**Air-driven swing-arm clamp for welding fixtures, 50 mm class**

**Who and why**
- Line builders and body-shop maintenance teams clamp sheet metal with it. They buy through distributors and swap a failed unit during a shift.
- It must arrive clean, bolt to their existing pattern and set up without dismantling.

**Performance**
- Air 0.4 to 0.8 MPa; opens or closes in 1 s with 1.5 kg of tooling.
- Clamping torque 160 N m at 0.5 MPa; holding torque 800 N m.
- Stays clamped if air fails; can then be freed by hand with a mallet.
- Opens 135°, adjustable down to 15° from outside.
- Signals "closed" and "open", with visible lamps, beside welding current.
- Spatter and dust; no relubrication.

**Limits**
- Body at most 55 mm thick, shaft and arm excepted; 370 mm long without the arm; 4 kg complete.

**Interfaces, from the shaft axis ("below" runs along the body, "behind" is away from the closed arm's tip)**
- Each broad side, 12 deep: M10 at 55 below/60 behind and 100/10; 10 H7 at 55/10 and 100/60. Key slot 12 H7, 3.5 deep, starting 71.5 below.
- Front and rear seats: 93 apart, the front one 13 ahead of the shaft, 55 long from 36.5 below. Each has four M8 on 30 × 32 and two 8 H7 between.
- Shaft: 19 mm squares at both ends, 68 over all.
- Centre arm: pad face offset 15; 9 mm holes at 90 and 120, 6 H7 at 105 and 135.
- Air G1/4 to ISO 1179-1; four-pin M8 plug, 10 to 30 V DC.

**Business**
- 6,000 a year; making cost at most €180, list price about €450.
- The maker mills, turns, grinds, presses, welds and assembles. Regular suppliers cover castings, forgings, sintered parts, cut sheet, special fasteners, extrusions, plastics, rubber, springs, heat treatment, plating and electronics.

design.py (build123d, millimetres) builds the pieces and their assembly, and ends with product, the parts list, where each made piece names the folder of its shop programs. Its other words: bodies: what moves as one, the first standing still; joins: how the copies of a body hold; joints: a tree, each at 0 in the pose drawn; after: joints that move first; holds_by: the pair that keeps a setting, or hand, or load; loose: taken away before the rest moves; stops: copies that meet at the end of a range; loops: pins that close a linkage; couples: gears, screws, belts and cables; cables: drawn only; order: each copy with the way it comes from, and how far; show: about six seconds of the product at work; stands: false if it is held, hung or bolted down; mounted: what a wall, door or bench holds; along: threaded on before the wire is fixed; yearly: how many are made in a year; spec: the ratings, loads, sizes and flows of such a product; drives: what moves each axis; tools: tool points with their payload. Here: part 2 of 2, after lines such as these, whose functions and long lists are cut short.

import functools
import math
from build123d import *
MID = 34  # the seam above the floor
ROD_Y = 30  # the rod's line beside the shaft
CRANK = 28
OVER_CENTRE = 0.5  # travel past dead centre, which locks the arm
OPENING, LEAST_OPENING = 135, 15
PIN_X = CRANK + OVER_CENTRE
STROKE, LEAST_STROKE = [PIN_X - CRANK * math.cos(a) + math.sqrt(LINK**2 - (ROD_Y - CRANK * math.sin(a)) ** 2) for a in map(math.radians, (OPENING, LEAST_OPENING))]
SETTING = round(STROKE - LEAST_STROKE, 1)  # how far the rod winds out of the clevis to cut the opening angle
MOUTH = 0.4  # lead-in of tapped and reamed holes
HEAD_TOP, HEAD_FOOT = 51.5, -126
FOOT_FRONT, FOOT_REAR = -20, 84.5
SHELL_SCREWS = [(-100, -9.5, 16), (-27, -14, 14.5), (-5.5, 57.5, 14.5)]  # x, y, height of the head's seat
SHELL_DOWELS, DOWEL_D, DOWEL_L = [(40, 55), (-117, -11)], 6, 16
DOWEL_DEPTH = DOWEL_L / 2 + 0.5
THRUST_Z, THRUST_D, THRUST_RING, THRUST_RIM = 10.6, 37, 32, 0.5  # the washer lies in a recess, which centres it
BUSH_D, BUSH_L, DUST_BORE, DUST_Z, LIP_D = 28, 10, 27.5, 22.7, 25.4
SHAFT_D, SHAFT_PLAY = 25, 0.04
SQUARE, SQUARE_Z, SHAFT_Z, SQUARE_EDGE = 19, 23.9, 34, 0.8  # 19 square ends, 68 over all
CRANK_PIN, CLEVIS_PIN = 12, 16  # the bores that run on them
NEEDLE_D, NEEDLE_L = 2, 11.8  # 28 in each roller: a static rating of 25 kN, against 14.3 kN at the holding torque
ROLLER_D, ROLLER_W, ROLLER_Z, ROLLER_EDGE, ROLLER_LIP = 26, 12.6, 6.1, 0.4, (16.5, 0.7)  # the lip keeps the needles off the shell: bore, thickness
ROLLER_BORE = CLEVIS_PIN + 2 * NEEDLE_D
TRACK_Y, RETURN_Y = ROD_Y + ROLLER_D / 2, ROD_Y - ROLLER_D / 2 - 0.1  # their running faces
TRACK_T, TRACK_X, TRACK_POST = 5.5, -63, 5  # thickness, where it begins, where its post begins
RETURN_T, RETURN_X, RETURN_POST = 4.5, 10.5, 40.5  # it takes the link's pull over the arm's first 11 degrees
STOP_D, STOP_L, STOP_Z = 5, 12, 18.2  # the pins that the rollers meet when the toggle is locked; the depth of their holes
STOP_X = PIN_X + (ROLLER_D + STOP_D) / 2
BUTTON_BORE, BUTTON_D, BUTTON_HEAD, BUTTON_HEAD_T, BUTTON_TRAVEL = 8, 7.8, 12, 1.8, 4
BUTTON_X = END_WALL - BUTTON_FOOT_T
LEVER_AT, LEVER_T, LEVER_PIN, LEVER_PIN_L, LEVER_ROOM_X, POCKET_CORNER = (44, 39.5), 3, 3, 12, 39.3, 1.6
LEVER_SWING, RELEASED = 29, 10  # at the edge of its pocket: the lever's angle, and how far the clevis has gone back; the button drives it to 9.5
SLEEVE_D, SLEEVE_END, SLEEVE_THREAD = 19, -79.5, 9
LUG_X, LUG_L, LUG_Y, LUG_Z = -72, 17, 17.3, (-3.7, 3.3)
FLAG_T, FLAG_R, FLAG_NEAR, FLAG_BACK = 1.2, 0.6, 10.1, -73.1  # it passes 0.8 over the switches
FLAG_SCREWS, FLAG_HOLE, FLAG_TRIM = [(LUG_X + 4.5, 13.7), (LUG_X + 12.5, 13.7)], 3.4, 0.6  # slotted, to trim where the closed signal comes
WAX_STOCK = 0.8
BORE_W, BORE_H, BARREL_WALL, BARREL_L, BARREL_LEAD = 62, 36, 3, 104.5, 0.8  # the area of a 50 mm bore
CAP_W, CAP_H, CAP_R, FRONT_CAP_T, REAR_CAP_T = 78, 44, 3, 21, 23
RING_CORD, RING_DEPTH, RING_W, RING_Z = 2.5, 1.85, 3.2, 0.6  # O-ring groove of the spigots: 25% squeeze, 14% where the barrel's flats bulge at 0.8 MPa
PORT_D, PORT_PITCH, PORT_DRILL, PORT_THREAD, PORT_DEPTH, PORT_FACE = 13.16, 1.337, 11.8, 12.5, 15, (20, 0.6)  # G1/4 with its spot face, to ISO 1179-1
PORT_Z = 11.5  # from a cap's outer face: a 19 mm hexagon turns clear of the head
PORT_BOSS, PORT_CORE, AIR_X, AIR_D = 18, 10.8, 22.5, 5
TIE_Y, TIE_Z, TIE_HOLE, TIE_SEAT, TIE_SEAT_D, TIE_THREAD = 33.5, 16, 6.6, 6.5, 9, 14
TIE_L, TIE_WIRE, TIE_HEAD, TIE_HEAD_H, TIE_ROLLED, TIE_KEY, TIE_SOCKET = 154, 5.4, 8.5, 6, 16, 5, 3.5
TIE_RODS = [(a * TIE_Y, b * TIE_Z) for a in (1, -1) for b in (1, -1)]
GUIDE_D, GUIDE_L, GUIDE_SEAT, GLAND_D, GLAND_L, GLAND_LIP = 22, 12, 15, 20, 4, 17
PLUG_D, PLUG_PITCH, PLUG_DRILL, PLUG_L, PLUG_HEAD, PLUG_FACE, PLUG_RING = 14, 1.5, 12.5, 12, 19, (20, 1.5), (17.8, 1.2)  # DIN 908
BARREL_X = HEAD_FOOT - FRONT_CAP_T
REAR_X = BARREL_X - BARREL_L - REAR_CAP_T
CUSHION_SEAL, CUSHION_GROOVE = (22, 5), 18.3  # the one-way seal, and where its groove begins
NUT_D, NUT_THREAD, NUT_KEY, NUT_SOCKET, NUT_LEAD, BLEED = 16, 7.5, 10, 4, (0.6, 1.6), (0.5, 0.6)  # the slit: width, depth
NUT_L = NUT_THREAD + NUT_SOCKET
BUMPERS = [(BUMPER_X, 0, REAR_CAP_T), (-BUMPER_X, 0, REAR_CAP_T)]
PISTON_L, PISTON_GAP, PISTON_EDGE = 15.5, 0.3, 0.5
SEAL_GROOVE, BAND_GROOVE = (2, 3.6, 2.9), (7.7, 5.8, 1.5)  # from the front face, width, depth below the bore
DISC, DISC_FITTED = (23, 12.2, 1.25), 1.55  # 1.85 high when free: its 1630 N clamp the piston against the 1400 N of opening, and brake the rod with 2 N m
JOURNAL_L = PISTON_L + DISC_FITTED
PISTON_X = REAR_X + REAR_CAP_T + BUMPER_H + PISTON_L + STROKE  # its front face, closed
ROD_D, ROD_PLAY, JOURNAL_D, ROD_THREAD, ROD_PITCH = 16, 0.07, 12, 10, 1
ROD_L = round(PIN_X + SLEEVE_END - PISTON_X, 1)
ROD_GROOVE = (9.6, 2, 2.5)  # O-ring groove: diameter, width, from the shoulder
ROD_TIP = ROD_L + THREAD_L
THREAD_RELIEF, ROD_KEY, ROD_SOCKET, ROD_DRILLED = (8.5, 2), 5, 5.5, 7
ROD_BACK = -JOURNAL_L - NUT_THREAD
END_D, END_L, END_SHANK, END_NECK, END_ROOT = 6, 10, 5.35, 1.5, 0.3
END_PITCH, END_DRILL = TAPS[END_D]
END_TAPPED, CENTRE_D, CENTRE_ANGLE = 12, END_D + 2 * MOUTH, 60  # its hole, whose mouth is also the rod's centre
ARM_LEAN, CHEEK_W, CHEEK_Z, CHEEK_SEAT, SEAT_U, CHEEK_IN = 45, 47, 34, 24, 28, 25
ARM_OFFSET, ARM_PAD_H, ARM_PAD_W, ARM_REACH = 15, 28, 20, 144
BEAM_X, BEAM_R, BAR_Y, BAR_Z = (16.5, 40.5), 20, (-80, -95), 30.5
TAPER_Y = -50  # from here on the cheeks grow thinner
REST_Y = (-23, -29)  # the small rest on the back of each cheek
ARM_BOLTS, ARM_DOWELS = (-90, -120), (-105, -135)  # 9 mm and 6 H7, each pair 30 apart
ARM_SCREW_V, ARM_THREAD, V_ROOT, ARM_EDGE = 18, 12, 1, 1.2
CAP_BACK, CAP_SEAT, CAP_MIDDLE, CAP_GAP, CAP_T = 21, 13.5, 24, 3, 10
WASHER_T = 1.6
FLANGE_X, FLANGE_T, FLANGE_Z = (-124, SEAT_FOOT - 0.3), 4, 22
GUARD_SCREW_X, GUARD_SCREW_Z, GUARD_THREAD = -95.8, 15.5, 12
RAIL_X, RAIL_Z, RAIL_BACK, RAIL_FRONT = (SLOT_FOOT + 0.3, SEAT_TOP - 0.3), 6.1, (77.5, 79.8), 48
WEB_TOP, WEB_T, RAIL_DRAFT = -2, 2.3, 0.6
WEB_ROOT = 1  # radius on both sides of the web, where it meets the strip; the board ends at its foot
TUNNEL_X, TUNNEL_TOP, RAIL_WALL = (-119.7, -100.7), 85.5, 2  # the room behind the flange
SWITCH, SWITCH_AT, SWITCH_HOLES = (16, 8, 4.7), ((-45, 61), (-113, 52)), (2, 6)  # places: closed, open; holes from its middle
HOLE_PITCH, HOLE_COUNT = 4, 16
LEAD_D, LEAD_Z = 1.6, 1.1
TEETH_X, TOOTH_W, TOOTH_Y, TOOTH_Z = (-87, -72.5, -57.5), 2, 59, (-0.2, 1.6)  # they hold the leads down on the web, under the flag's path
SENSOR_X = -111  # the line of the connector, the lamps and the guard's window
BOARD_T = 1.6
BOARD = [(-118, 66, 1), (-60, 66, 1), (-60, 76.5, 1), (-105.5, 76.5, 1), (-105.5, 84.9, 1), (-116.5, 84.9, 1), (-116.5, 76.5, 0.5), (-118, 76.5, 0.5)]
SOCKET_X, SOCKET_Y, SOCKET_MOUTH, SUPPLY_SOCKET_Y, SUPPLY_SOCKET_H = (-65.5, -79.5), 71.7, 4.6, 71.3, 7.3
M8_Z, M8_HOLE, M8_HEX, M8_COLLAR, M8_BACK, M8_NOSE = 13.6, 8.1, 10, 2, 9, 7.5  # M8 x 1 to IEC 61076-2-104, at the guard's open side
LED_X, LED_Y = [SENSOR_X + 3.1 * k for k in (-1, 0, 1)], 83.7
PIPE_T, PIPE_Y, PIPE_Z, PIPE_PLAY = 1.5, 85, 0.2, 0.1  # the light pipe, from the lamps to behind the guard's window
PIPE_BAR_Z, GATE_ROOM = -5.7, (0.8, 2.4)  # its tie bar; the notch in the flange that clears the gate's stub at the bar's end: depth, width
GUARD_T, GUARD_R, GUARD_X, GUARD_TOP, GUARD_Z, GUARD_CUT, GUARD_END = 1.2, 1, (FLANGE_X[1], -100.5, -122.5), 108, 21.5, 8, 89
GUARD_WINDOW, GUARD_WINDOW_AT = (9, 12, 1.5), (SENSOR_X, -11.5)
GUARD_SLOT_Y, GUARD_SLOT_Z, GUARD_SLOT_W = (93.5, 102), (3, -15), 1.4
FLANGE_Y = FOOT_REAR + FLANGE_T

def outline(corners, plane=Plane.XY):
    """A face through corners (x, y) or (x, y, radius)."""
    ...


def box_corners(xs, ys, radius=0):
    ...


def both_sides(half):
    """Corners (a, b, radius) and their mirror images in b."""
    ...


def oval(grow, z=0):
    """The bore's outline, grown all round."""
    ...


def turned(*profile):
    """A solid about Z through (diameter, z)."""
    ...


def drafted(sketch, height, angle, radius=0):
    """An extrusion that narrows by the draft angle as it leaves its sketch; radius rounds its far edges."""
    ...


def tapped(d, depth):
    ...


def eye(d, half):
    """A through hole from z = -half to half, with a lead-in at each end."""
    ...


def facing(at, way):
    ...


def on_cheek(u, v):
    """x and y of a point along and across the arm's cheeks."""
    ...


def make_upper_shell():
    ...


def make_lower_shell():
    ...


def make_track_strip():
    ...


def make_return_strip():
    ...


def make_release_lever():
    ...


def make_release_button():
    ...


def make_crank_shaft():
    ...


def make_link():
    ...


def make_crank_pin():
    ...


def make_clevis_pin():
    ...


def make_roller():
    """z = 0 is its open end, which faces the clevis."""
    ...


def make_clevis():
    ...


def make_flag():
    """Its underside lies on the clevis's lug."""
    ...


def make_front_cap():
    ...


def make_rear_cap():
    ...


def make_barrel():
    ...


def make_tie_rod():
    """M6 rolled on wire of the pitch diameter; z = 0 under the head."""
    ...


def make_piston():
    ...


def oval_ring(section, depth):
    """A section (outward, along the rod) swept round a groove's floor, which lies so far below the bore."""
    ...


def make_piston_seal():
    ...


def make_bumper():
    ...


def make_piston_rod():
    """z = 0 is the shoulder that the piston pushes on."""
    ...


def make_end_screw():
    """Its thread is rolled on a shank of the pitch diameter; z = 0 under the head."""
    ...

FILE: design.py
def make_cushion_nut():
    """z = 0 is the face that bottoms on the rod's journal and presses the disc spring."""
    (lead, lead_l), (slit_w, slit_deep) = NUT_LEAD, BLEED
    with BuildPart() as nut:
        add(turned((ROD_THREAD + MOUTH, 0), (NUT_D, 0), (NUT_D, lead_l - NUT_L), (NUT_D - 2 * lead, -NUT_L), (ROD_THREAD, -NUT_L), (ROD_THREAD, -MOUTH / 2)))
        with BuildSketch(Plane.XY.offset(-NUT_L)):
            RegularPolygon(NUT_KEY / 2 + 0.05, 6, major_radius=False)
        extrude(amount=NUT_SOCKET, mode=Mode.SUBTRACT)
        with Locations((0, NUT_D / 2, 0)):
            Box(slit_w, 2 * slit_deep, 3 * NUT_L, mode=Mode.SUBTRACT)
    return nut.part


# ---------------------------------------------------------------- arm

def cheek_box(us, vs, z=0):
    return outline([on_cheek(u, v) for u, v, _ in box_corners(us, vs)], Plane.XY.offset(z))


@functools.cache
def arm_casting():
    s, half = WAX_STOCK, CHEEK_W / 2
    low, high = BEAM_X
    under, over = ARM_OFFSET - s, ARM_OFFSET + ARM_PAD_H + s
    edge = half / math.sin(math.radians(ARM_LEAN))  # where the cheek's edges cross the y axis
    side = [on_cheek(-5, -half), (low, -edge - low, BEAM_R), (low, BAR_Y[0] + 5, 3), (under, BAR_Y[0] + 2, 3), (under, -ARM_REACH - s), (over, -ARM_REACH - s),
            (over, BAR_Y[0] - 1, 3), (high, BAR_Y[0] + 3, 3), (high, REST_Y[1] - 3, 3), (over, REST_Y[1] + 0.5, 2.5), (over, REST_Y[0] - 0.5, 2.5), (high, REST_Y[0] + 3, 3),
            (high, edge - high, BEAM_R), on_cheek(-5, half)]
    plan = [(-ARM_REACH - 5, ARM_PAD_W / 2), (BAR_Y[1], ARM_PAD_W / 2, 9), (BAR_Y[1], BAR_Z, 11), (TAPER_Y, CHEEK_Z, 100), (30, CHEEK_Z), (30, CHEEK_IN), (BAR_Y[0], CHEEK_IN, 4)]
    with BuildPart() as arm:
        extrude(outline(side), CHEEK_Z + 1, both=True)
        extrude(outline(both_sides(plan), Plane.YZ), 60, both=True, mode=Mode.INTERSECT)
        rims = arm.edges().filter_by(Axis.X, reverse=True).filter_by(Axis.Z, reverse=True)
        fillet(rims.filter_by(lambda e: e.center().dot(Vector(on_cheek(1, 0))) > -4.9), ARM_EDGE)
        for z in (CHEEK_SEAT - s, -CHEEK_IN):
            extrude(cheek_box((-5, SEAT_U), (ARM_EDGE - half, half - ARM_EDGE), z), CHEEK_IN - CHEEK_SEAT + s)
        extrude(cheek_box((-9, -s), (-30, 30)), 40, both=True, mode=Mode.SUBTRACT)
        extrude(outline(box_corners((-20, SQUARE / 2 - s), (s - SQUARE / 2, 20), 1.5)), 40, both=True, mode=Mode.SUBTRACT)
    return arm.part


def make_arm():
    top = ARM_OFFSET + ARM_PAD_H
    with BuildPart() as arm:
        add(arm_casting())
        # split face, V seats and the fork's inner faces
        extrude(cheek_box((-5, 0), (-30, 30)), 40, both=True, mode=Mode.SUBTRACT)
        extrude(outline(box_corners((-20, SQUARE / 2), (-SQUARE / 2, 20), V_ROOT)), 40, both=True, mode=Mode.SUBTRACT)
        extrude(cheek_box((-5, SEAT_U + 0.5), (-30, 30)), CHEEK_SEAT, both=True, mode=Mode.SUBTRACT)
        # both faces of the pad, and its end
        for xs, ys in (((0, ARM_OFFSET), (-150, BAR_Y[0] + 8)), ((top, 50), (-150, 0)), ((0, 50), (-150, -ARM_REACH))):
            extrude(outline(box_corners(xs, ys)), 40, both=True, mode=Mode.SUBTRACT)
        for d, places in ((9, ARM_BOLTS), (6, ARM_DOWELS)):
            with Locations(*[facing((ARM_OFFSET + ARM_PAD_H / 2, y, 0), (1, 0, 0)) for y in places]):
                add(eye(d, ARM_PAD_H / 2), mode=Mode.SUBTRACT)
        with Locations(*arm_screw_places(0)):
            add(tapped(6, ARM_THREAD), mode=Mode.SUBTRACT)
    return arm.part


def arm_screw_places(u):
    return [facing((*on_cheek(u, v), z), (*on_cheek(-1, 0), 0)) for z in (CHEEK_Z - CAP_T / 2, CAP_T / 2 - CHEEK_Z) for v in (ARM_SCREW_V, -ARM_SCREW_V)]


def arm_cap_corners(stock=0):
    """In u and v. The heel closes on the arm; the other side keeps a gap, so that its screw squeezes the square."""
    half, middle, tip = CHEEK_W / 2, CAP_MIDDLE / 2, (SQUARE / 2 - stock) * math.sqrt(2)
    heel, toe = stock, stock - CAP_GAP
    return [(heel, half), (-CAP_SEAT, half), (-CAP_SEAT, middle, 0.8), (-CAP_BACK, middle, 0.5), (-CAP_BACK, -middle, 0.5), (-CAP_SEAT, -middle, 0.8), (-CAP_SEAT, -half),
            (toe, -half), (toe, -tip - toe), (-tip, 0, 1.5 * stock), (heel, tip + heel)]


def make_arm_cap():
    with BuildPart() as cap:
        extrude(outline(arm_cap_corners()), CAP_T / 2, both=True)
        with Locations(*[facing((0, v, 0), (1, 0, 0)) for v in (ARM_SCREW_V, -ARM_SCREW_V)]):
            Hole(3.3)
    return cap.part


# ---------------------------------------------------------------- sensor cartridge and guard

def rear_plane(y, way=1):
    """Sketches in x and z, facing out of the rear side (1) or into the head (-1)."""
    return Plane((0, y, 0), x_dir=(1, 0, 0), z_dir=(0, way, 0))


def rear_box(xs, zs, y, way, radius=0):
    return outline(box_corners(xs, sorted(-way * z for z in zs), radius), rear_plane(y, way))


def switch_holes():
    """Two for the closed switch, and a row along which the open one moves."""
    (closed_x, closed_y), (open_x, open_y) = SWITCH_AT
    return [(closed_x - hole, closed_y) for hole in SWITCH_HOLES] + [(open_x + SWITCH_HOLES[0] + k * HOLE_PITCH, open_y) for k in range(HOLE_COUNT)]


def rail_step():
    """From the flange's end down to the strip that lies flush in the rear seat."""
    return [(FLANGE_X[1], FOOT_REAR), (FLANGE_X[1] + 0.25, RAIL_BACK[1])]


def pipe_box(ends, xs=(LED_X[0], LED_X[-1]), grow=PIPE_T / 2 + PIPE_PLAY):
    """On the flange's face, round the light pipe's middle lines."""
    return rear_box((xs[0] - grow, xs[1] + grow), (min(ends) - grow, max(ends) + grow), FLANGE_Y, -1)


def flange_holes():
    """What the flange has from outside: the connector's hole, the light pipe's pocket with the notch for its gate, and the holes for its legs."""
    with BuildPart() as holes:
        with Locations(facing((SENSOR_X, FLANGE_Y, M8_Z), (0, -1, 0))):
            Cylinder(M8_HOLE / 2, FLANGE_T - M8_COLLAR, align=(Align.CENTER, Align.CENTER, Align.MIN))
        extrude(pipe_box((PIPE_Z, GUARD_WINDOW_AT[1])), PIPE_T)
        (deep, wide), edge = GATE_ROOM, LED_X[0] - PIPE_T / 2
        extrude(rear_box((edge - deep, LED_X[0]), (PIPE_BAR_Z - wide / 2, PIPE_BAR_Z + wide / 2), FLANGE_Y, -1, 0.4), PIPE_T)
        for x in LED_X:
            extrude(pipe_box((PIPE_Z,), (x, x)), FLANGE_Y - TUNNEL_TOP)
    return holes.part


@functools.cache
def cartridge_body():
    """Without the holes that the mould's slide forms."""
    room = (WEB_TOP, RAIL_Z - RAIL_WALL)
    with BuildPart() as body:
        add(drafted(rear_box(FLANGE_X, (-FLANGE_Z, FLANGE_Z), FOOT_REAR, 1, 1), FLANGE_T, 2))
        # neck, the strip that closes the slot, and the web that carries switches and board
        add(drafted(rear_box(RAIL_X, (-RAIL_Z, RAIL_Z), FOOT_REAR, -1), FOOT_REAR - RAIL_BACK[0], RAIL_DRAFT))
        extrude(outline([*rail_step(), (0, RAIL_BACK[1]), (0, FOOT_REAR)]), FLANGE_Z, both=True, mode=Mode.SUBTRACT)
        add(drafted(rear_box((RAIL_X[0] + 0.1, RAIL_X[1] - 0.1), (WEB_TOP - WEB_T, WEB_TOP), RAIL_BACK[0], -1), RAIL_BACK[0] - RAIL_FRONT, RAIL_DRAFT))
        add(drafted(rear_box(TUNNEL_X, room, RAIL_BACK[0], 1), TUNNEL_TOP - RAIL_BACK[0], RAIL_DRAFT), mode=Mode.SUBTRACT)
        # the web's roots are rounded; the pocket beside the tunnel runs out through the upper one
        roots = body.edges().filter_by(Axis.X).filter_by_position(Axis.Y, RAIL_BACK[0] - 0.01, RAIL_BACK[0] + 0.01)
        fillet(roots.filter_by_position(Axis.Z, WEB_TOP - WEB_T - 0.01, WEB_TOP + 0.01), WEB_ROOT)
        toe = RAIL_BACK[0] - WEB_ROOT
        add(drafted(rear_box((TUNNEL_X[1] + RAIL_WALL, FLANGE_X[1] - 2.5), (room[0] + 0.2, room[1]), toe, 1, 1), FLANGE_Y - RAIL_WALL - toe, 1), mode=Mode.SUBTRACT)
        # teeth over the leads
        for x in TEETH_X:
            add(drafted(rear_box((x - TOOTH_W / 2, x + TOOTH_W / 2), TOOTH_Z, RAIL_BACK[0], -1), RAIL_BACK[0] - TOOTH_Y, RAIL_DRAFT))
        # the flange's back is cored beside the connector and the light pipe; a hexagon holds the connector's collar
        for xs in ((FLANGE_X[0] + 2, SENSOR_X - 7), (SENSOR_X + 7, GUARD_SCREW_X - 4.5)):
            for zs in ((RAIL_Z + 2, FLANGE_Z - 2), (2 - FLANGE_Z, -RAIL_Z - 2)):
                add(drafted(rear_box(xs, zs, FOOT_REAR, 1, 1.5), FLANGE_T - RAIL_WALL, 2), mode=Mode.SUBTRACT)
        with BuildSketch(rear_plane(FOOT_REAR)):
            with Locations((SENSOR_X, -M8_Z)):
                RegularPolygon(M8_HEX / 2 + 0.1, 6, major_radius=False, rotation=30)
        extrude(amount=M8_COLLAR, mode=Mode.SUBTRACT)
        add(flange_holes(), mode=Mode.SUBTRACT)
        with Locations(*[facing((GUARD_SCREW_X, FOOT_REAR, z), (0, 1, 0)) for z in (GUARD_SCREW_Z, -GUARD_SCREW_Z)]):
            Cylinder(2.25, 3 * FLANGE_T, mode=Mode.SUBTRACT)
    return body.part


def cartridge_pins(reach=8):
    """The switches' screw holes, through the web from below."""
    with BuildPart() as pins:
        with BuildSketch(Plane.XY.offset(-reach)):
            with Locations(*switch_holes()):
                Circle(1.1)
        extrude(amount=reach + WEB_TOP + 0.5)
    return pins.part


def make_cartridge():
    with BuildPart() as cartridge:
        add(cartridge_body())
        add(cartridge_pins(), mode=Mode.SUBTRACT)
    return cartridge.part


def make_sensor_board():
    with BuildPart() as board:
        extrude(outline(BOARD), BOARD_T)
    return board.part


def make_light_pipe():
    """One bar for each lamp, in the cartridge's coordinates: two faces at 45 degrees carry the light across to the guard's window."""
    t, back, end = PIPE_T, FLANGE_Y - PIPE_T, GUARD_WINDOW_AT[1]
    section = [(PIPE_Y, PIPE_Z + t / 2), (back, PIPE_Z + t / 2), (FLANGE_Y, PIPE_Z - t / 2), (FLANGE_Y, end - t / 2), (FLANGE_Y - 0.3, end - t / 2), (back, end + t / 2 - 0.3), (back, PIPE_Z - t / 2), (PIPE_Y, PIPE_Z - t / 2)]
    with BuildPart() as pipe:
        extrude(pipe_box((PIPE_BAR_Z,), grow=t / 2), t)
        for x in LED_X:
            extrude(outline(section, Plane.YZ.offset(x)), t / 2, both=True)
    return pipe.part


def make_guard():
    t, r = GUARD_T, GUARD_R
    foot, near, far = GUARD_X
    section = [(foot, FLANGE_Y), (foot, FLANGE_Y + t), (near, FLANGE_Y + t, r), (near, GUARD_TOP, r + t), (far, GUARD_TOP, r + t), (far, GUARD_END),
               (far + t, GUARD_END), (far + t, GUARD_TOP - t, r), (near - t, GUARD_TOP - t, r), (near - t, FLANGE_Y, r + t)]
    with BuildPart() as guard:
        extrude(outline(section), GUARD_Z, both=True)
        # open on one side; the wall at the screws keeps its full width
        extrude(outline(box_corners((far - 5, near + 5), (GUARD_TOP - t - r - 1.5, GUARD_TOP + 5)), Plane.XY.offset(GUARD_CUT)), GUARD_Z, mode=Mode.SUBTRACT)
        extrude(outline(box_corners((far - 5, far + 5), (FLANGE_Y, GUARD_TOP)), Plane.XY.offset(GUARD_CUT)), GUARD_Z, mode=Mode.SUBTRACT)
        with BuildSketch(rear_plane(GUARD_TOP)):
            with Locations((GUARD_WINDOW_AT[0], -GUARD_WINDOW_AT[1])):
                RectangleRounded(*GUARD_WINDOW)
        extrude(amount=-2 * t, mode=Mode.SUBTRACT)
        with BuildSketch(Plane.YZ.offset(near)):
            with Locations(*[(sum(GUARD_SLOT_Y) / 2, z) for z in GUARD_SLOT_Z]):
                SlotOverall(GUARD_SLOT_Y[1] - GUARD_SLOT_Y[0], GUARD_SLOT_W)
        extrude(amount=-2 * t, mode=Mode.SUBTRACT)
        with Locations(*[(x, GUARD_TOP, z) for x in (near, far) for z in GUARD_SLOT_Z]):
            Box(2 * (t + r + 1), 2 * (t + r + 1), GUARD_SLOT_W, mode=Mode.SUBTRACT)
        with Locations(*[facing((GUARD_SCREW_X, FLANGE_Y, z), (0, 1, 0)) for z in (GUARD_SCREW_Z, -GUARD_SCREW_Z)]):
            Cylinder(2.15, 4 * t, mode=Mode.SUBTRACT)
    return guard.part


# ---------------------------------------------------------------- bought parts

def cap_screw(d, length, head, key):
    """ISO 4762."""
    tip = min(0.12 * d, 0.6)
    with BuildPart() as screw:
        add(turned((0, -length), (d - 2 * tip, -length), (d, tip - length), (d, 0), (head, 0), (head, 0.9 * d), (head - 0.2 * d, d), (0, d)))
        with BuildSketch(Plane.XY.offset(d)):
            RegularPolygon(key / 2, 6, major_radius=False)
        extrude(amount=-0.55 * d, mode=Mode.SUBTRACT)
    return screw.part


def sleeve(bore, outside, length):
    return turned((bore, 0), (outside, 0), (outside, length), (bore, length))


def o_ring(bore, cord):
    with BuildPart() as ring:
        Torus((bore + cord) / 2, cord / 2)
    return ring.part


def dowel_pin(d, length):
    lead = d / 10
    return turned((0, 0), (d - 2 * lead, 0), (d, lead), (d, length - lead), (d - 2 * lead, length), (0, length))


def make_spring_washer():
    with BuildPart() as washer:
        add(sleeve(6.1, 9.9, WASHER_T))
        Box(6, 0.5, 5, align=(Align.MIN, Align.CENTER, Align.CENTER), mode=Mode.SUBTRACT)
    return washer.part


def make_disc_spring():
    """As fitted; z = 0 is the nut's face."""
    outside, bore, thick = DISC
    return turned((bore, 0), (outside, DISC_FITTED - thick), (outside, DISC_FITTED), (bore, thick))


def make_cushion_seal():
    """Its lip faces +z, the cushion; air from the port lifts it and passes round it."""
    d, h = CUSHION_SEAL
    return turned((17, 0), (d - 0.3, 0), (d - 0.3, h), (19.6, h), (18.8, h / 2), (17, h - 0.2), (NUT_D - 0.3, h - 0.7))


def make_rod_seal():
    """Its lips face +z, the pressure."""
    return turned((16.2, 0), (19.8, 0), (20.4, 3), (19.2, 3.2), (18.4, 1.5), (17.6, 1.5), (16.8, 3.2), (15.56, 3))


def make_guide_strip():
    _, width, depth = BAND_GROOVE
    with BuildPart() as strip:
        extrude(oval(-0.03) - oval(-depth), width - 0.2)
        Box(1.5, BORE_H, 20, align=(Align.CENTER, Align.MIN, Align.CENTER), mode=Mode.SUBTRACT)
    return strip.part


def make_rear_plug():
    with BuildPart() as plug:
        add(turned((0, -PLUG_L), (PLUG_D - 1.6, -PLUG_L), (PLUG_D, 0.8 - PLUG_L), (PLUG_D, 0), (PLUG_HEAD, 0), (PLUG_HEAD, 2.5), (PLUG_HEAD - 1, 3), (0, 3)))
        with BuildSketch(Plane.XY.offset(3)):
            RegularPolygon(3, 6, major_radius=False)
        extrude(amount=-5, mode=Mode.SUBTRACT)
    return plug.part


def make_port_plug():
    return turned((0, -8), (PORT_D - 1.2, -8), (PORT_D - 0.06, -7), (PORT_D - 0.06, 0), (17, 0), (17, 2), (16.2, 2.4), (11, 2.4), (10, -6.5), (0, -6.5))


def make_switch():
    """Its sensing face looks up, near the -x end; the lead leaves the +x end."""
    with BuildPart() as switch:
        Box(*SWITCH, align=(Align.CENTER, Align.CENTER, Align.MIN))
        with Locations(*[(x, 0) for x in SWITCH_HOLES]):
            Hole(1)
    return switch.part


def make_switch_socket():
    """Header and latched plug, mouth toward -y."""
    with BuildPart() as socket:
        with Locations((0, -0.4, 0)):
            Box(7, 4, 4.25, align=(Align.CENTER, Align.CENTER, Align.MIN))
        with Locations((0, -SOCKET_MOUTH, 0.3)):
            Box(5, 3, 3.6, align=(Align.CENTER, Align.MIN, Align.MIN))
    return socket.part


def make_supply_socket():
    """Header and latched plug, mouth up."""
    with BuildPart() as socket:
        Box(8.25, 4.25, 4.05, align=(Align.CENTER, Align.CENTER, Align.MIN))
        Box(6.25, 3.6, SUPPLY_SOCKET_H, align=(Align.CENTER, Align.CENTER, Align.MIN))
    return socket.part


def hexagon(across, start, height, bore):
    with BuildPart() as part:
        with BuildSketch(Plane.XY.offset(start)):
            RegularPolygon(across / 2, 6, major_radius=False, rotation=30)
            Circle(bore / 2, mode=Mode.SUBTRACT)
        extrude(amount=height)
    return part.part


def make_connector():
    """M8 x 1, four pins, fitted from behind; z = 0 is the flange's face, and its wires leave toward -z."""
    shoulder = M8_COLLAR - FLANGE_T
    with BuildPart() as connector:
        add(turned((0, -M8_BACK), (7.5, -M8_BACK), (7.5, shoulder), (8, shoulder), (8, M8_NOSE - 0.4), (7.4, M8_NOSE), (5.9, M8_NOSE), (5.9, 0.5), (0, 0.5)))
        add(hexagon(M8_HEX, -FLANGE_T, M8_COLLAR, 6))
        with Locations((1.7, -0.5, 0.5), (-1.7, -0.5, 0.5), (1.1, 1.45, 0.5), (-1.1, 1.45, 0.5)):
            Cylinder(0.5, 5, align=(Align.CENTER, Align.CENTER, Align.MIN))
    return connector.part


# ---------------------------------------------------------------- assembly

SEAM = Location((0, 0, MID))
CLEVIS_AT = SEAM * Location((PIN_X, ROD_Y, 0))
WEB_AT = SEAM * Location((0, RAIL_BACK[0], WEB_TOP), (RAIL_DRAFT, 0, 0)) * Location((0, -RAIL_BACK[0], 0))  # the web's drafted top
FLIP = Rotation(180, 0, 0)
SIDES = (SEAM, SEAM * FLIP)


def on_rod(x, way=1):
    """On the cylinder's axis: X toward the rear side, Z toward the head (1) or away from it (-1)."""
    return Plane((x, ROD_Y, MID), x_dir=(0, 1, 0), z_dir=(way, 0, 0)).location


FRONT_CAP_AT, REAR_CAP_AT, PISTON_AT = on_rod(HEAD_FOOT, -1), on_rod(REAR_X), on_rod(PISTON_X)
CAPS = ((FRONT_CAP_AT, FRONT_CAP_T), (REAR_CAP_AT, REAR_CAP_T))
PORTS = [(x, ROD_Y + CAP_W / 2 - PORT_FACE[1], MID) for x in (HEAD_FOOT - PORT_Z, REAR_X + PORT_Z)]

CONNECTOR_AT = SEAM * rear_plane(FLANGE_Y).location * Location((SENSOR_X, -M8_Z))
ON_EDGE = (Rotation(90, 0, 0), Rotation(-90, 0, 0))  # a strip in the upper shell, and in the lower

if __name__ == "__main__":
    track, return_strip, roller, arm_cap, tie_rod, bumper = make_track_strip(), make_return_strip(), make_roller(), make_arm_cap(), make_tie_rod(), make_bumper()
    dowel, stop_pin = dowel_pin(DOWEL_D, DOWEL_L), dowel_pin(STOP_D, STOP_L)
    shell_screw, arm_screw, guard_screw = cap_screw(8, 30, 13, 6), cap_screw(6, 25, 10, 5), cap_screw(4, 16, 7, 3)
    flag_screw, switch_screw = cap_screw(3, 6, 5.5, 2.5), cap_screw(2, 6, 3.8, 1.5)
    bush, thrust_washer, dust_ring = sleeve(SHAFT_D, BUSH_D + 0.04, BUSH_L), sleeve(SHAFT_D + 0.1, THRUST_RING, 1), o_ring(25, 1.5)
    needles, spring_washer = sleeve(CLEVIS_PIN, ROLLER_BORE, NEEDLE_L), make_spring_washer()
    barrel_ring = oval_ring(Location((RING_CORD / 2, 0)) * Circle(RING_CORD / 2), RING_DEPTH)
    port_plug, switch, socket = make_port_plug(), make_switch(), make_switch_socket()
    assembly = Compound(children=[
        SEAM * make_lower_shell(),  # Lower shell-1
        SEAM * make_upper_shell(),  # Upper shell-1
        *[SEAM * Location((x, y, seat)) * shell_screw for x, y, seat in SHELL_SCREWS],  # Shell screw
        *[SEAM * Location((x, y, -DOWEL_DEPTH)) * dowel for x, y in SHELL_DOWELS],  # Dowel
        *[side * Location((0, 0, THRUST_Z)) * bush for side in SIDES],  # Shaft bush
        *[side * Location((0, 0, THRUST_Z - 1)) * thrust_washer for side in SIDES],  # Thrust washer
        *[side * Location((0, 0, DUST_Z - 1)) * dust_ring for side in SIDES],  # Dust ring
        *[SEAM * Location((0, TRACK_Y + TRACK_T / 2, 0)) * edge * track for edge in ON_EDGE],  # Track strip
        *[SEAM * Location((0, RETURN_Y - RETURN_T / 2, 0)) * edge * return_strip for edge in ON_EDGE],  # Return strip
        *[SEAM * Location((STOP_X, ROD_Y, z)) * stop_pin for z in (STOP_Z - STOP_L, -STOP_Z)],  # Stop pin
        SEAM * Location((*LEVER_AT, -LEVER_PIN_L / 2 - 0.3)) * dowel_pin(LEVER_PIN, LEVER_PIN_L),  # Lever pin-1
        SEAM * Location(LEVER_AT) * make_release_lever(),  # Release lever-1
        on_rod(BUTTON_X) * make_release_button(),  # Release button-1
        SEAM * make_crank_shaft(),  # Crank shaft-1
        SEAM * Location((CRANK, 0, 0)) * make_crank_pin(),  # Crank pin-1
        SEAM * Location(((CRANK + PIN_X) / 2, ROD_Y / 2), math.degrees(math.atan2(ROD_Y, OVER_CENTRE))) * make_link(),  # Link-1
        CLEVIS_AT * make_clevis(),  # Clevis-1
        CLEVIS_AT * make_clevis_pin(),  # Clevis pin-1
        *[side * Location((0, 0, ROLLER_Z)) * roller for side in (CLEVIS_AT, CLEVIS_AT * FLIP)],  # Roller
        *[side * Location((0, 0, ROLLER_Z + 0.05)) * needles for side in (CLEVIS_AT, CLEVIS_AT * FLIP)],  # Needle bearing
        CLEVIS_AT * Location((0, 0, LUG_Z[1])) * make_flag(),  # Flag-1
        *[CLEVIS_AT * Location((x, y, LUG_Z[1] + FLAG_T)) * flag_screw for x, y in FLAG_SCREWS],  # Flag screw
        PISTON_AT * make_piston_rod(),  # Piston rod-1
        PISTON_AT * Location((0, 0, ROD_TIP)) * make_end_screw(),  # End screw-1
        PISTON_AT * make_piston(),  # Piston-1
        PISTON_AT * Location((0, 0, -SEAL_GROOVE[0] - SEAL_GROOVE[1] / 2)) * make_piston_seal(),  # Piston seal-1
        PISTON_AT * Location((0, 0, 0.1 - BAND_GROOVE[0] - BAND_GROOVE[1])) * make_guide_strip(),  # Guide strip-1
        PISTON_AT * Location((0, 0, -ROD_GROOVE[2] - ROD_GROOVE[1] / 2)) * o_ring(9.5, 1.5),  # Piston ring-1
        PISTON_AT * Location((0, 0, -JOURNAL_L)) * make_disc_spring(),  # Disc spring-1
        PISTON_AT * Location((0, 0, -JOURNAL_L)) * make_cushion_nut(),  # Cushion nut-1
        FRONT_CAP_AT * make_front_cap(),  # Front cap-1
        FRONT_CAP_AT * Location((0, 0, GUIDE_SEAT - GUIDE_L)) * sleeve(ROD_D, GUIDE_D + 0.04, GUIDE_L),  # Rod bush-1
        FRONT_CAP_AT * Location((0, 0, GUIDE_SEAT)) * make_rod_seal(),  # Rod seal-1
        on_rod(BARREL_X, -1) * make_barrel(),  # Barrel-1
        REAR_CAP_AT * make_rear_cap(),  # Rear cap-1
        *[cap * Location((0, 0, thick + RING_Z + RING_W / 2)) * barrel_ring for cap, thick in CAPS],  # Barrel ring
        *[REAR_CAP_AT * Location(place) * bumper for place in BUMPERS],  # Bumper
        REAR_CAP_AT * Location((0, 0, CUSHION_GROOVE)) * make_cushion_seal(),  # Cushion seal-1
        REAR_CAP_AT * Location((0, 0, PLUG_FACE[1] + PLUG_RING[1] / 2)) * o_ring(14, 1.5),  # Plug ring-1
        REAR_CAP_AT * Location((0, 0, PLUG_FACE[1])) * FLIP * make_rear_plug(),  # Rear plug-1
        *[REAR_CAP_AT * Location((y, z, TIE_SEAT)) * FLIP * tie_rod for y, z in TIE_RODS],  # Tie rod
        *[facing(port, (0, 1, 0)) * port_plug for port in PORTS],  # Port plug
        SEAM * make_arm(),  # Arm-1
        *[SEAM * Location((0, 0, way * (CHEEK_Z - CAP_T / 2)), (0, 0, -ARM_LEAN)) * arm_cap for way in (1, -1)],  # Arm cap
        *[SEAM * place * spring_washer for place in arm_screw_places(-CAP_SEAT)],  # Spring washer
        *[SEAM * place * arm_screw for place in arm_screw_places(-CAP_SEAT - WASHER_T)],  # Arm screw
        SEAM * make_cartridge(),  # Cartridge-1
        WEB_AT * make_sensor_board(),  # Sensor board-1
        WEB_AT * Location(SWITCH_AT[0], 180) * switch,  # Switch-1
        WEB_AT * Location(SWITCH_AT[1]) * switch,  # Switch-2
        *[WEB_AT * Location((x, y, (RAIL_BACK[0] - y) * 2 * math.tan(math.radians(RAIL_DRAFT)) - WEB_T)) * FLIP * switch_screw for x, y in switch_holes()[:4]],  # Switch screw
        *[WEB_AT * Location((x, SOCKET_Y, BOARD_T)) * socket for x in SOCKET_X],  # Switch socket
        WEB_AT * Location((SENSOR_X, SUPPLY_SOCKET_Y, BOARD_T)) * make_supply_socket(),  # Supply socket-1
        CONNECTOR_AT * make_connector(),  # Connector-1
        CONNECTOR_AT * hexagon(M8_HEX, 0, M8_COLLAR, 8),  # Connector nut-1
        SEAM * make_light_pipe(),  # Light pipe-1
        SEAM * make_guard(),  # Guard-1
        *[SEAM * facing((GUARD_SCREW_X, FLANGE_Y + GUARD_T, z), (0, 1, 0)) * guard_screw for z in (GUARD_SCREW_Z, -GUARD_SCREW_Z)],  # Guard screw
    ])


# ---------------------------------------------------------------- product

def made(folder, material, finish, **more):
    return {"folder": folder, "material": material, "finish": finish, **more}


def bought(name, material, finish, grams, **more):
    return {"bought": name, "material": material, "finish": finish, "grams": grams, **more}


def thread(male, d, pitch, start, end, **more):
    return {"male": male, "d": d, "pitch": pitch, "from": list(start), "to": list(end), **more}


def copies(name, count):
    return [f"{name}-{k + 1}" for k in range(count)]


def put(what, way, travel):
    return {"put": [what] if isinstance(what, str) else what, "from": list(way), "travel": travel}


def stretched_on(what):
    return {"put": [what], "in_place": "opened"}


def on_web(x, y, z):
    return list((WEB_AT * Location((x, y, z))).position)


def switch_lead(k, way):
    """From a switch's end, under a tooth, into its socket."""
    (x, y), lane = SWITCH_AT[k], SWITCH_AT[0][1]
    places = [on_web(x + way * SWITCH[0] / 2, y, LEAD_Z), on_web(SOCKET_X[k] - way * 9, lane, LEAD_Z), on_web(SOCKET_X[k] - way * 6, lane, LEAD_Z)]
    end = on_web(SOCKET_X[k], SOCKET_Y - SOCKET_MOUTH, BOARD_T + 1.6)
    return {"d": LEAD_D, "finish": "black rubber", "through": [*[["frame", place, [way, 0, 0]] for place in places], ["frame", end, [0, 1, 0]]]}


def connector_wire(k):
    """From the connector's back, down into the plug on the board."""
    x = SENSOR_X + 1.25 * (k - 1.5)
    start, end = [x, FLANGE_Y - M8_BACK, MID + M8_Z], on_web(x, SUPPLY_SOCKET_Y, BOARD_T + SUPPLY_SOCKET_H)
    return {"d": 0.8, "finish": "black rubber", "through": [["frame", start, [0, -1, 0]], ["frame", end, [0, 0, -1]]]}


UP, DOWN, AHEAD, BEHIND, REARWARD, FORWARD = (0, 0, 1), (0, 0, -1), (1, 0, 0), (-1, 0, 0), (0, 1, 0), (0, -1, 0)
ALONG_CHEEK, BEHIND_CAP = (*on_cheek(1, 0), 0), (*on_cheek(-1, 0), 0)
SHAFT_AT, PIN_AT, CRANK_PIN_AT = [0, 0, MID], [PIN_X, ROD_Y, MID], [CRANK, 0, MID]
TOOL_AT = [ARM_OFFSET, sum(ARM_BOLTS + ARM_DOWELS) / 4, MID]
PISTON_AREA = math.pi * BORE_H**2 / 4 + BORE_H * (BORE_W - BORE_H)
TOOLING = 1.5
HOLDING = 800  # N m against the locked toggle: link, pin, rollers and track strips carry it, and the rollers press on their stop pins; the clevis is not in its path
BLACK, SHELLS = "blackened steel", ["Upper shell-1", "Lower shell-1"]

product = {
    "name": "Pneumatic toggle power clamp, 50 mm bore",
    "yearly": 6000,
    "pieces": {
        "Lower shell": made("lower_shell", "aluminium A356", "cast aluminium"),
        "Upper shell": made("upper_shell", "aluminium A356", "cast aluminium"),
        "Track strip": made("track_strip", "tool steel O1", "steel"),
        "Return strip": made("return_strip", "tool steel O1", "steel"),
        "Release lever": made("release_lever", "steel C45", BLACK),
        "Release button": made("release_button", "steel C45", "nickel"),
        "Crank shaft": made("crank_shaft", "alloy steel 42CrMo4", BLACK),
        "Crank pin": made("crank_pin", "bearing steel 100Cr6", "steel"),
        "Clevis pin": made("clevis_pin", "bearing steel 100Cr6", "steel"),
        "Link": made("link", "case-hardening steel 16MnCr5", "steel"),
        "Roller": made("roller", "bearing steel 100Cr6", "steel"),
        "Clevis": made("clevis", "alloy steel 42CrMo4", BLACK, threads=[thread(False, ROD_THREAD, ROD_PITCH, (SLEEVE_END, 0, 0), (SLEEVE_END + SLEEVE_THREAD, 0, 0))]),
        "Flag": made("flag", "steel DC01", "zinc steel"),
        "Piston rod": made("piston_rod", "steel C45", "chrome", threads=[thread(True, ROD_THREAD, ROD_PITCH, (0, 0, ROD_L + THREAD_RELIEF[1]), (0, 0, ROD_TIP)),
                                                                         thread(True, ROD_THREAD, ROD_PITCH, (0, 0, ROD_BACK), (0, 0, -JOURNAL_L - THREAD_RELIEF[1])),
                                                                         thread(False, END_D, END_PITCH, (0, 0, ROD_TIP), (0, 0, ROD_TIP - END_TAPPED), left=True)]),
        "End screw": made("end_screw", "bolt steel 23MnB4", BLACK, threads=[thread(True, END_D, END_PITCH, (0, 0, -END_L), (0, 0, -END_NECK), left=True)]),  # class 10.9, 4 N m
        "Cushion nut": made("cushion_nut", "free-cutting steel 11SMnPb30", BLACK, threads=[thread(False, ROD_THREAD, ROD_PITCH, (0, 0, -NUT_THREAD), (0, 0, 0))]),  # 10 N m
        "Piston": made("piston", "aluminium A380", "aluminium"),
        "Piston seal": made("piston_seal", "rubber NBR", "black rubber"),
        "Front cap": made("front_cap", "aluminium A380", "cast aluminium"),
        "Rear cap": made("rear_cap", "aluminium A380", "cast aluminium"),
        "Barrel": made("barrel", "aluminium 6061-T6", "aluminium"),
        "Bumper": made("bumper", "TPU", "#d9b45a plastic"),  # 95 Shore A
        "Tie rod": made("tie_rod", "bolt steel 23MnB4", BLACK, threads=[thread(True, 6, 1, (0, 0, -TIE_L), (0, 0, TIE_ROLLED - TIE_L))]),  # 2.5 N m
        "Arm": made("arm", "alloy steel 42CrMo4", BLACK),  # the foundry quenches and tempers it to 28 HRC before it is milled
        "Arm cap": made("arm_cap", "alloy steel 42CrMo4", BLACK),
        "Cartridge": made("cartridge", "PA6-GF30", "black plastic"),
        "Sensor board": made("sensor_board", "FR4", "green"),
        "Light pipe": made("light_pipe", "PC", "clear"),
        "Guard": made("guard", "steel DC01", "zinc steel"),
        "Shell screw": {"bought": "ISO4762 M8x30", "finish": BLACK},  # 20 N m
        "Arm screw": {"bought": "ISO4762 M6x25", "finish": BLACK},  # class 12.9, 14 N m, the heel's side first
        "Guard screw": {"bought": "ISO4762 M4x16", "finish": BLACK},  # 0.8 N m, for they clamp the plastic flange
        "Flag screw": {"bought": "ISO4762 M3x6"},
        "Switch screw": {"bought": "ISO4762 M2x6"},
        "Dowel": {"bought": "ISO2338 6x16"},
        "Lever pin": {"bought": "ISO2338 3x12"},
        "Dust ring": {"bought": "ORING 25x1.5"},
        "Piston ring": {"bought": "ORING 9.5x1.5"},
        "Plug ring": {"bought": "ORING 14x1.5"},
        "Barrel ring": bought("O-ring NBR 48 x 2.5", "rubber NBR", "black rubber", 1),
        "Cushion seal": bought("one-way cushion seal 16 x 22 x 5, polyurethane", "TPU", "#2f6fb0 plastic", 0.7),
        "Rod seal": bought("U-cup rod seal 16 x 20 x 3.2, polyurethane", "TPU", "#2f6fb0 plastic", 0.4),
        "Guide strip": bought("PTFE guide strip 5.6 x 1.5, cut to length", "PTFE", "#6b5a48 plastic", 3, flexible=True),
        "Rod bush": bought("sintered bronze bush 16 x 22 x 12, ISO 2795", "sintered bronze", "bronze", 14),
        "Shaft bush": bought("wrapped bronze bush with PTFE lining 25 x 28 x 10, ISO 3547", "phosphor bronze", "bronze", 9),
        "Thrust washer": bought("hardened shim washer 25 x 32 x 1", "spring steel", "steel", 2.4),
        "Needle bearing": bought("28 hardened needle rollers DIN 5402-3, 2 x 11.8", "bearing steel 100Cr6", "steel", 8.1),
        "Stop pin": bought("hardened dowel pin ISO 8734 5 x 12", "bearing steel 100Cr6", "steel", 1.8),
        "Disc spring": bought("disc spring DIN 2093 23 x 12.2 x 1.25, free height 1.85", "spring steel", BLACK, 2.9),
        "Spring washer": bought("spring washer DIN 7980 6", "spring steel", "zinc steel", 0.6),
        "Rear plug": bought("screw plug DIN 908 M14 x 1.5", "free-cutting steel 11SMnPb30", BLACK, 19, threads=[thread(True, PLUG_D, PLUG_PITCH, (0, 0, 0), (0, 0, -PLUG_L))]),
        "Port plug": bought("shipping plug for G1/4", "LDPE", "#2c5cc5 plastic", 0.8),
        "Switch": bought("weld-field-immune inductive proximity switch 16 x 8 x 4.7, PNP, 10-30 V 100 mA, 2 mm range, IP67", "PBT-GF30", "#d8a21e plastic", 3,
                         threads=[thread(False, 2, 0.4, (x, 0, 0), (x, 0, SWITCH[2])) for x in SWITCH_HOLES]),  # the places of its threads differ by maker
        "Switch socket": bought("JST GH 3-pole socket with latching plug, 50 V 1 A", "PA6", "white plastic", 0.3),
        "Supply socket": bought("JST GH 4-pole socket with latching plug, 50 V 1 A", "PA6", "white plastic", 0.4),
        "Connector": bought("M8 x 1 panel connector for rear mounting, with wires, 4 pins, 30 V 4 A, IP67", "brass C360", "nickel", 5,
                            threads=[thread(True, 8, 1, (0, 0, M8_COLLAR - FLANGE_T), (0, 0, M8_NOSE))]),  # takes a straight plug, with the guard on
        "Connector nut": bought("panel nut M8 x 1, 10 across flats", "brass C360", "nickel", 0.6, threads=[thread(False, 8, 1, (0, 0, 0), (0, 0, M8_COLLAR))]),
    },
    "bodies": {
        "frame": ["Lower shell-1"],
        "clevis": ["Clevis-1", "Flag-1", *copies("Flag screw", 2)],
        "rod": ["Piston rod-1", "End screw-1", "Piston ring-1", "Disc spring-1", "Cushion nut-1"],
        "piston": ["Piston-1", "Piston seal-1", "Guide strip-1"],
        "upper roller": ["Roller-1", "Needle bearing-1"],
        "lower roller": ["Roller-2", "Needle bearing-2"],
        "link": ["Link-1", "Clevis pin-1"],
        "arm": ["Crank shaft-1", "Crank pin-1", "Arm-1", *copies("Arm cap", 2), *copies("Spring washer", 4), *copies("Arm screw", 4)],
        "lever": ["Release lever-1"],
        "button": ["Release button-1"],
        "front plug": ["Port plug-1"],
        "rear plug": ["Port plug-2"],
    },
    # The tie rods, the cushion nut and all screws but the arm's are set in medium threadlocker, which is not listed
    # Pins, needles, strips and lever are greased for life with lithium EP grease with MoS2; bore and seals with cylinder grease.
    "joins": [
        *[[copy, shell, "press"] for name in ("Shaft bush", "Stop pin") for copy, shell in zip(copies(name, 2), SHELLS)],
        # The strips go in tight between the lips, wet with retaining compound; once the head is shut, their posts keep them in
        *[[copy, shell, "glue"] for name in ("Track strip", "Return strip") for copy, shell in zip(copies(name, 2), SHELLS)],
        ["Crank pin-1", "Crank shaft-1", "press"], ["Clevis pin-1", "Link-1", "press"],
        ["Rod bush-1", "Front cap-1", "press"],
        *[[name, "Rear cap-1", join] for name in copies("Bumper", 2) for join in ("press", "glue")],  # stretched over its peg and bonded
        *[[name, "Sensor board-1", "solder"] for name in ("Supply socket-1", *copies("Switch socket", 2))],
        *[[name, "Cartridge-1", "glue"] for name in ("Sensor board-1", "Light pipe-1")],  # with clear silicone, which also coats the board
    ],
    "joints": [
        # The rollers in their grooves and the rod in its bush guide the clevis. The range is that of the widest opening; the setting shortens it
        {"name": "stroke", "type": "slide", "on": "frame", "moves": "clevis", "at": PIN_AT, "axis": AHEAD, "range": [-STROKE, 0]},
        {"name": "link", "type": "hinge", "on": "clevis", "moves": "link", "at": PIN_AT, "axis": UP},
        {"name": "arm", "type": "hinge", "on": "frame", "moves": "arm", "at": SHAFT_AT, "axis": UP},
        {"name": "upper roller", "type": "hinge", "on": "link", "moves": "upper roller", "at": PIN_AT, "axis": UP},
        {"name": "lower roller", "type": "hinge", "on": "link", "moves": "lower roller", "at": PIN_AT, "axis": UP},
        # Set with a 5 mm key through the rear plug's hole, the arm open. The disc spring brakes the rod on the piston, which cannot turn, and so keeps the setting.
        {"name": "angle setting", "type": "screw", "on": "clevis", "moves": "rod", "at": PIN_AT, "axis": AHEAD, "pitch": ROD_PITCH, "range": [-360 * SETTING / ROD_PITCH, 0]},
        {"name": "piston swivel", "type": "hinge", "on": "rod", "moves": "piston", "at": [PISTON_X, ROD_Y, MID], "axis": AHEAD, "holds_by": ["Disc spring-1", "Piston-1"]},
        {"name": "release lever", "type": "hinge", "on": "frame", "moves": "lever", "at": [*LEVER_AT, MID], "axis": UP, "range": [-LEVER_SWING, 0], "after": {"stroke": -RELEASED}},
        {"name": "release", "type": "slide", "on": "frame", "moves": "button", "at": [HEAD_TOP, ROD_Y, MID], "axis": AHEAD, "range": [-BUTTON_TRAVEL, 0],
         "after": {"stroke": -RELEASED, "release lever": -LEVER_SWING}},
        # The plugs are pulled out for the air fittings.
        {"name": "front plug", "type": "slide", "on": "frame", "moves": "front plug", "at": PORTS[0], "axis": REARWARD, "range": [0, 15], "loose": True},
        {"name": "rear plug", "type": "slide", "on": "frame", "moves": "rear plug", "at": PORTS[1], "axis": REARWARD, "range": [0, 15], "loose": True},
    ],
    "loops": [
        {"between": ["link", "arm"], "at": CRANK_PIN_AT, "axis": UP},
        {"between": ["frame", "piston"], "type": "slot", "at": [PISTON_X - PISTON_L / 2, ROD_Y + BORE_W / 2 - BORE_H / 2, MID], "axis": REARWARD, "along": AHEAD},
    ],
    # The rollers roll on the track strips while the link pushes; while it pulls, they run the other way on the return strips and the grooves' far walls
    "couples": [
        {"follows": "upper roller", "drive": "stroke", "between": ["Roller-1", "Track strip-1"], "friction": True},
        {"follows": "lower roller", "drive": "stroke", "between": ["Roller-2", "Track strip-2"], "friction": True},
    ],
    "stops": [
        {"joint": "stroke", "at": 0, "between": ["Roller-1", "Stop pin-1"]},
        {"joint": "stroke", "at": -STROKE, "between": ["Piston-1", "Bumper-1"]},  # the air cushion brings it there slowly
        {"joint": "angle setting", "at": 0, "between": ["Piston rod-1", "Clevis-1"]},
        {"joint": "angle setting", "at": -360 * SETTING / ROD_PITCH, "between": ["End screw-1", "Clevis-1"]},
        {"joint": "release lever", "at": 0, "between": ["Release lever-1", "Release button-1"]},
        {"joint": "release lever", "at": -LEVER_SWING, "between": ["Release lever-1", "Lower shell-1"]},
        {"joint": "release", "at": 0, "between": ["Release button-1", "Lower shell-1"]},
        {"joint": "release", "at": -BUTTON_TRAVEL, "between": ["Release button-1", "Lower shell-1"]},
    ],
    # At 0.5 and 0.8 MPa; one second each way. The toggle is the brake.
    "drives": [{"joint": "stroke", "by": ["Barrel-1", "Piston-1"], "rated": round(0.5 * PISTON_AREA), "peak": round(0.8 * PISTON_AREA), "speed": round(STROKE)}],
    "tools": [{"on": "Arm-1", "at": TOOL_AT, "payload_kg": TOOLING}],
    # Air: 0.4 to 0.8 MPa from the fixture's 5/2 valve; the rear port closes, the front port opens. The fixture's stop circuit vents that valve.
    # One rail: 24 V DC (10 to 30 V), 0.25 A, from the fixture's controller on pins 1 and 3 of the M8 connector, by its wires and plug to socket J1, through the board's fuse and polarity diode.
    # Switch-1 (closed) has its lead to socket J2 and its output on pin 4; Switch-2 (open) has its lead to J3 and its output on pin 2. Each lead has three cores.
    # The flag's finger trips Switch-1 0.3 before the stop, past dead centre; it is trimmed before the upper shell goes on. Switch-2 moves along its own row of holes with the opening angle; its lead's spare length is folded under the teeth
    "cables": [switch_lead(0, -1), switch_lead(1, 1), *[connector_wire(k) for k in range(4)]],
    # Seals and guide strip are stretched over their seats or folded into them ("opened"), and the rod is screwed into the clevis, not pushed
    "order": [
        # the lower shell is filled from above; its stop pin and strips locate the roller
        put("Lower shell-1", UP, 30), put("Dust ring-2", UP, 30), put("Shaft bush-2", UP, 30), put("Track strip-2", UP, 30), put("Return strip-2", UP, 30), put("Stop pin-2", UP, 30),
        put(copies("Dowel", 2), UP, 20), put("Thrust washer-2", UP, 20), put("Roller-2", UP, 30), put("Needle bearing-2", UP, 30),
        put("Lever pin-1", UP, 20), put("Release lever-1", UP, 20), put("Release button-1", UP, 20),
        {"group": "crank", "steps": [put("Crank shaft-1", UP, 70), put("Link-1", REARWARD, 30), put("Crank pin-1", UP, 40)]},
        # the end screw is lowered into the clevis's window, onto a bit that reaches through the empty fork, and is driven into the rod's tip as that comes through the sleeve
        {"group": "toggle", "steps": [put("Clevis-1", UP, 20), put("End screw-1", UP, 20), put("Piston rod-1", BEHIND, 80), put("Flag-1", UP, 15), put(copies("Flag screw", 2), UP, 15),
                                      put("@crank", AHEAD, 40), put("Clevis pin-1", UP, 45)]},
        put("@toggle", UP, 45),
        {"group": "upper roller", "steps": [put("Roller-1", UP, 15), put("Needle bearing-1", DOWN, 15)]},
        put("@upper roller", UP, 20), put("Thrust washer-1", UP, 30),
        {"group": "cover", "steps": [put("Upper shell-1", UP, 30), put("Dust ring-1", DOWN, 30), put("Shaft bush-1", DOWN, 30), put("Track strip-1", DOWN, 30), put("Return strip-1", DOWN, 30), put("Stop pin-1", DOWN, 30)]},
        put("@cover", UP, 40), put(copies("Shell screw", 3), UP, 45),
        # the cylinder is built up along the rod
        {"group": "gland", "steps": [put("Front cap-1", AHEAD, 30), put("Rod seal-1", AHEAD, 30), put("Rod bush-1", AHEAD, 30), stretched_on("Barrel ring-1")]},
        put("@gland", BEHIND, 70), stretched_on("Piston ring-1"),
        {"group": "piston", "steps": [put("Piston-1", BEHIND, 20), stretched_on("Piston seal-1"), stretched_on("Guide strip-1")]},
        put("@piston", BEHIND, 30), put("Disc spring-1", BEHIND, 15), put("Cushion nut-1", BEHIND, 15),
        put("Barrel-1", BEHIND, 40),
        {"group": "base", "steps": [put("Rear cap-1", BEHIND, 30), stretched_on("Cushion seal-1"), put(copies("Bumper", 2), AHEAD, 15), stretched_on("Barrel ring-2")]},
        put("@base", BEHIND, 20), put(copies("Tie rod", 4), BEHIND, 170), put("Plug ring-1", BEHIND, 10), put("Rear plug-1", BEHIND, 20),
        {"group": "board", "steps": [put("Sensor board-1", UP, 10), put(copies("Switch socket", 2), UP, 10), put("Supply socket-1", UP, 10)]},
        {"group": "sensor", "steps": [put("Cartridge-1", UP, 30), put("@board", FORWARD, 40), put("Connector-1", FORWARD, 15), put("Connector nut-1", REARWARD, 15), put("Light pipe-1", REARWARD, 10),
                                      put(copies("Switch", 2), UP, 15), *[put(screw, DOWN, 15) for screw in copies("Switch screw", 4)]]},
        put("@sensor", REARWARD, 45), put("Guard-1", REARWARD, 25), put(copies("Guard screw", 2), REARWARD, 30),
        put("Arm-1", ALONG_CHEEK, 40), put(copies("Arm cap", 2), BEHIND_CAP, 25), put(copies("Spring washer", 4), BEHIND_CAP, 10), put(copies("Arm screw", 4), BEHIND_CAP, 35),
        put(copies("Port plug", 2), REARWARD, 15),
    ],
    "show": [
        {"move": {"stroke": -STROKE}, "seconds": 1.5},
        {"move": {"stroke": 0}, "seconds": 1.5},
        {"move": {"stroke": -RELEASED, "release lever": -LEVER_SWING, "release": -BUTTON_TRAVEL}, "seconds": 0.5},
        {"move": {"stroke": -STROKE}, "seconds": 1.2},
        {"move": {"stroke": -RELEASED}, "seconds": 1.2},
        {"move": {"stroke": 0, "release lever": 0, "release": 0}, "seconds": 0.4},
    ],
    "stands": False,
    "mounted": ["Lower shell-1", "Upper shell-1"],
    "spec": {
        "grams": 3500,
        "size": [None, None, 2 * SHAFT_Z],
        "volts": 24,
        "mates": [["Front cap-1", "G1/4"], ["Rear cap-1", "G1/4"], ["Upper shell-1", "M10"], ["Lower shell-1", "M10"], ["Upper shell-1", "M8"], ["Lower shell-1", "M8"]],
        # Over the whole swing it moves the tooling; the clamping torque of 160 N m at 0.5 MPa comes only as the link nears dead centre.
        "work": [{"drive": "stroke", "by": "fluid", "out": "arm", "travel": OPENING, "newtons": round(9.81 * TOOLING * -TOOL_AT[1]), "rated": round(0.5 * PISTON_AREA)}],
        "loads": [{"joint": "arm", "newton_metres": HOLDING}, {"on": "Arm-1", "newtons": round(1000 * HOLDING / -TOOL_AT[1]), "way": AHEAD, "at": TOOL_AT}, {"in": "Barrel-1", "bar": 8}],
        "flows": [{"of": "air", "bar": 8, "in": [PORTS[0][0], PORTS[0][1] - 10, MID], "out": [BARREL_X - 3, ROD_Y + AIR_X, MID], "bore": 4},
                  {"of": "air", "bar": 8, "in": [PORTS[1][0], PORTS[1][1] - 10, MID], "out": [REAR_X + REAR_CAP_T + 20, ROD_Y, MID], "bore": 4}],
    },
}
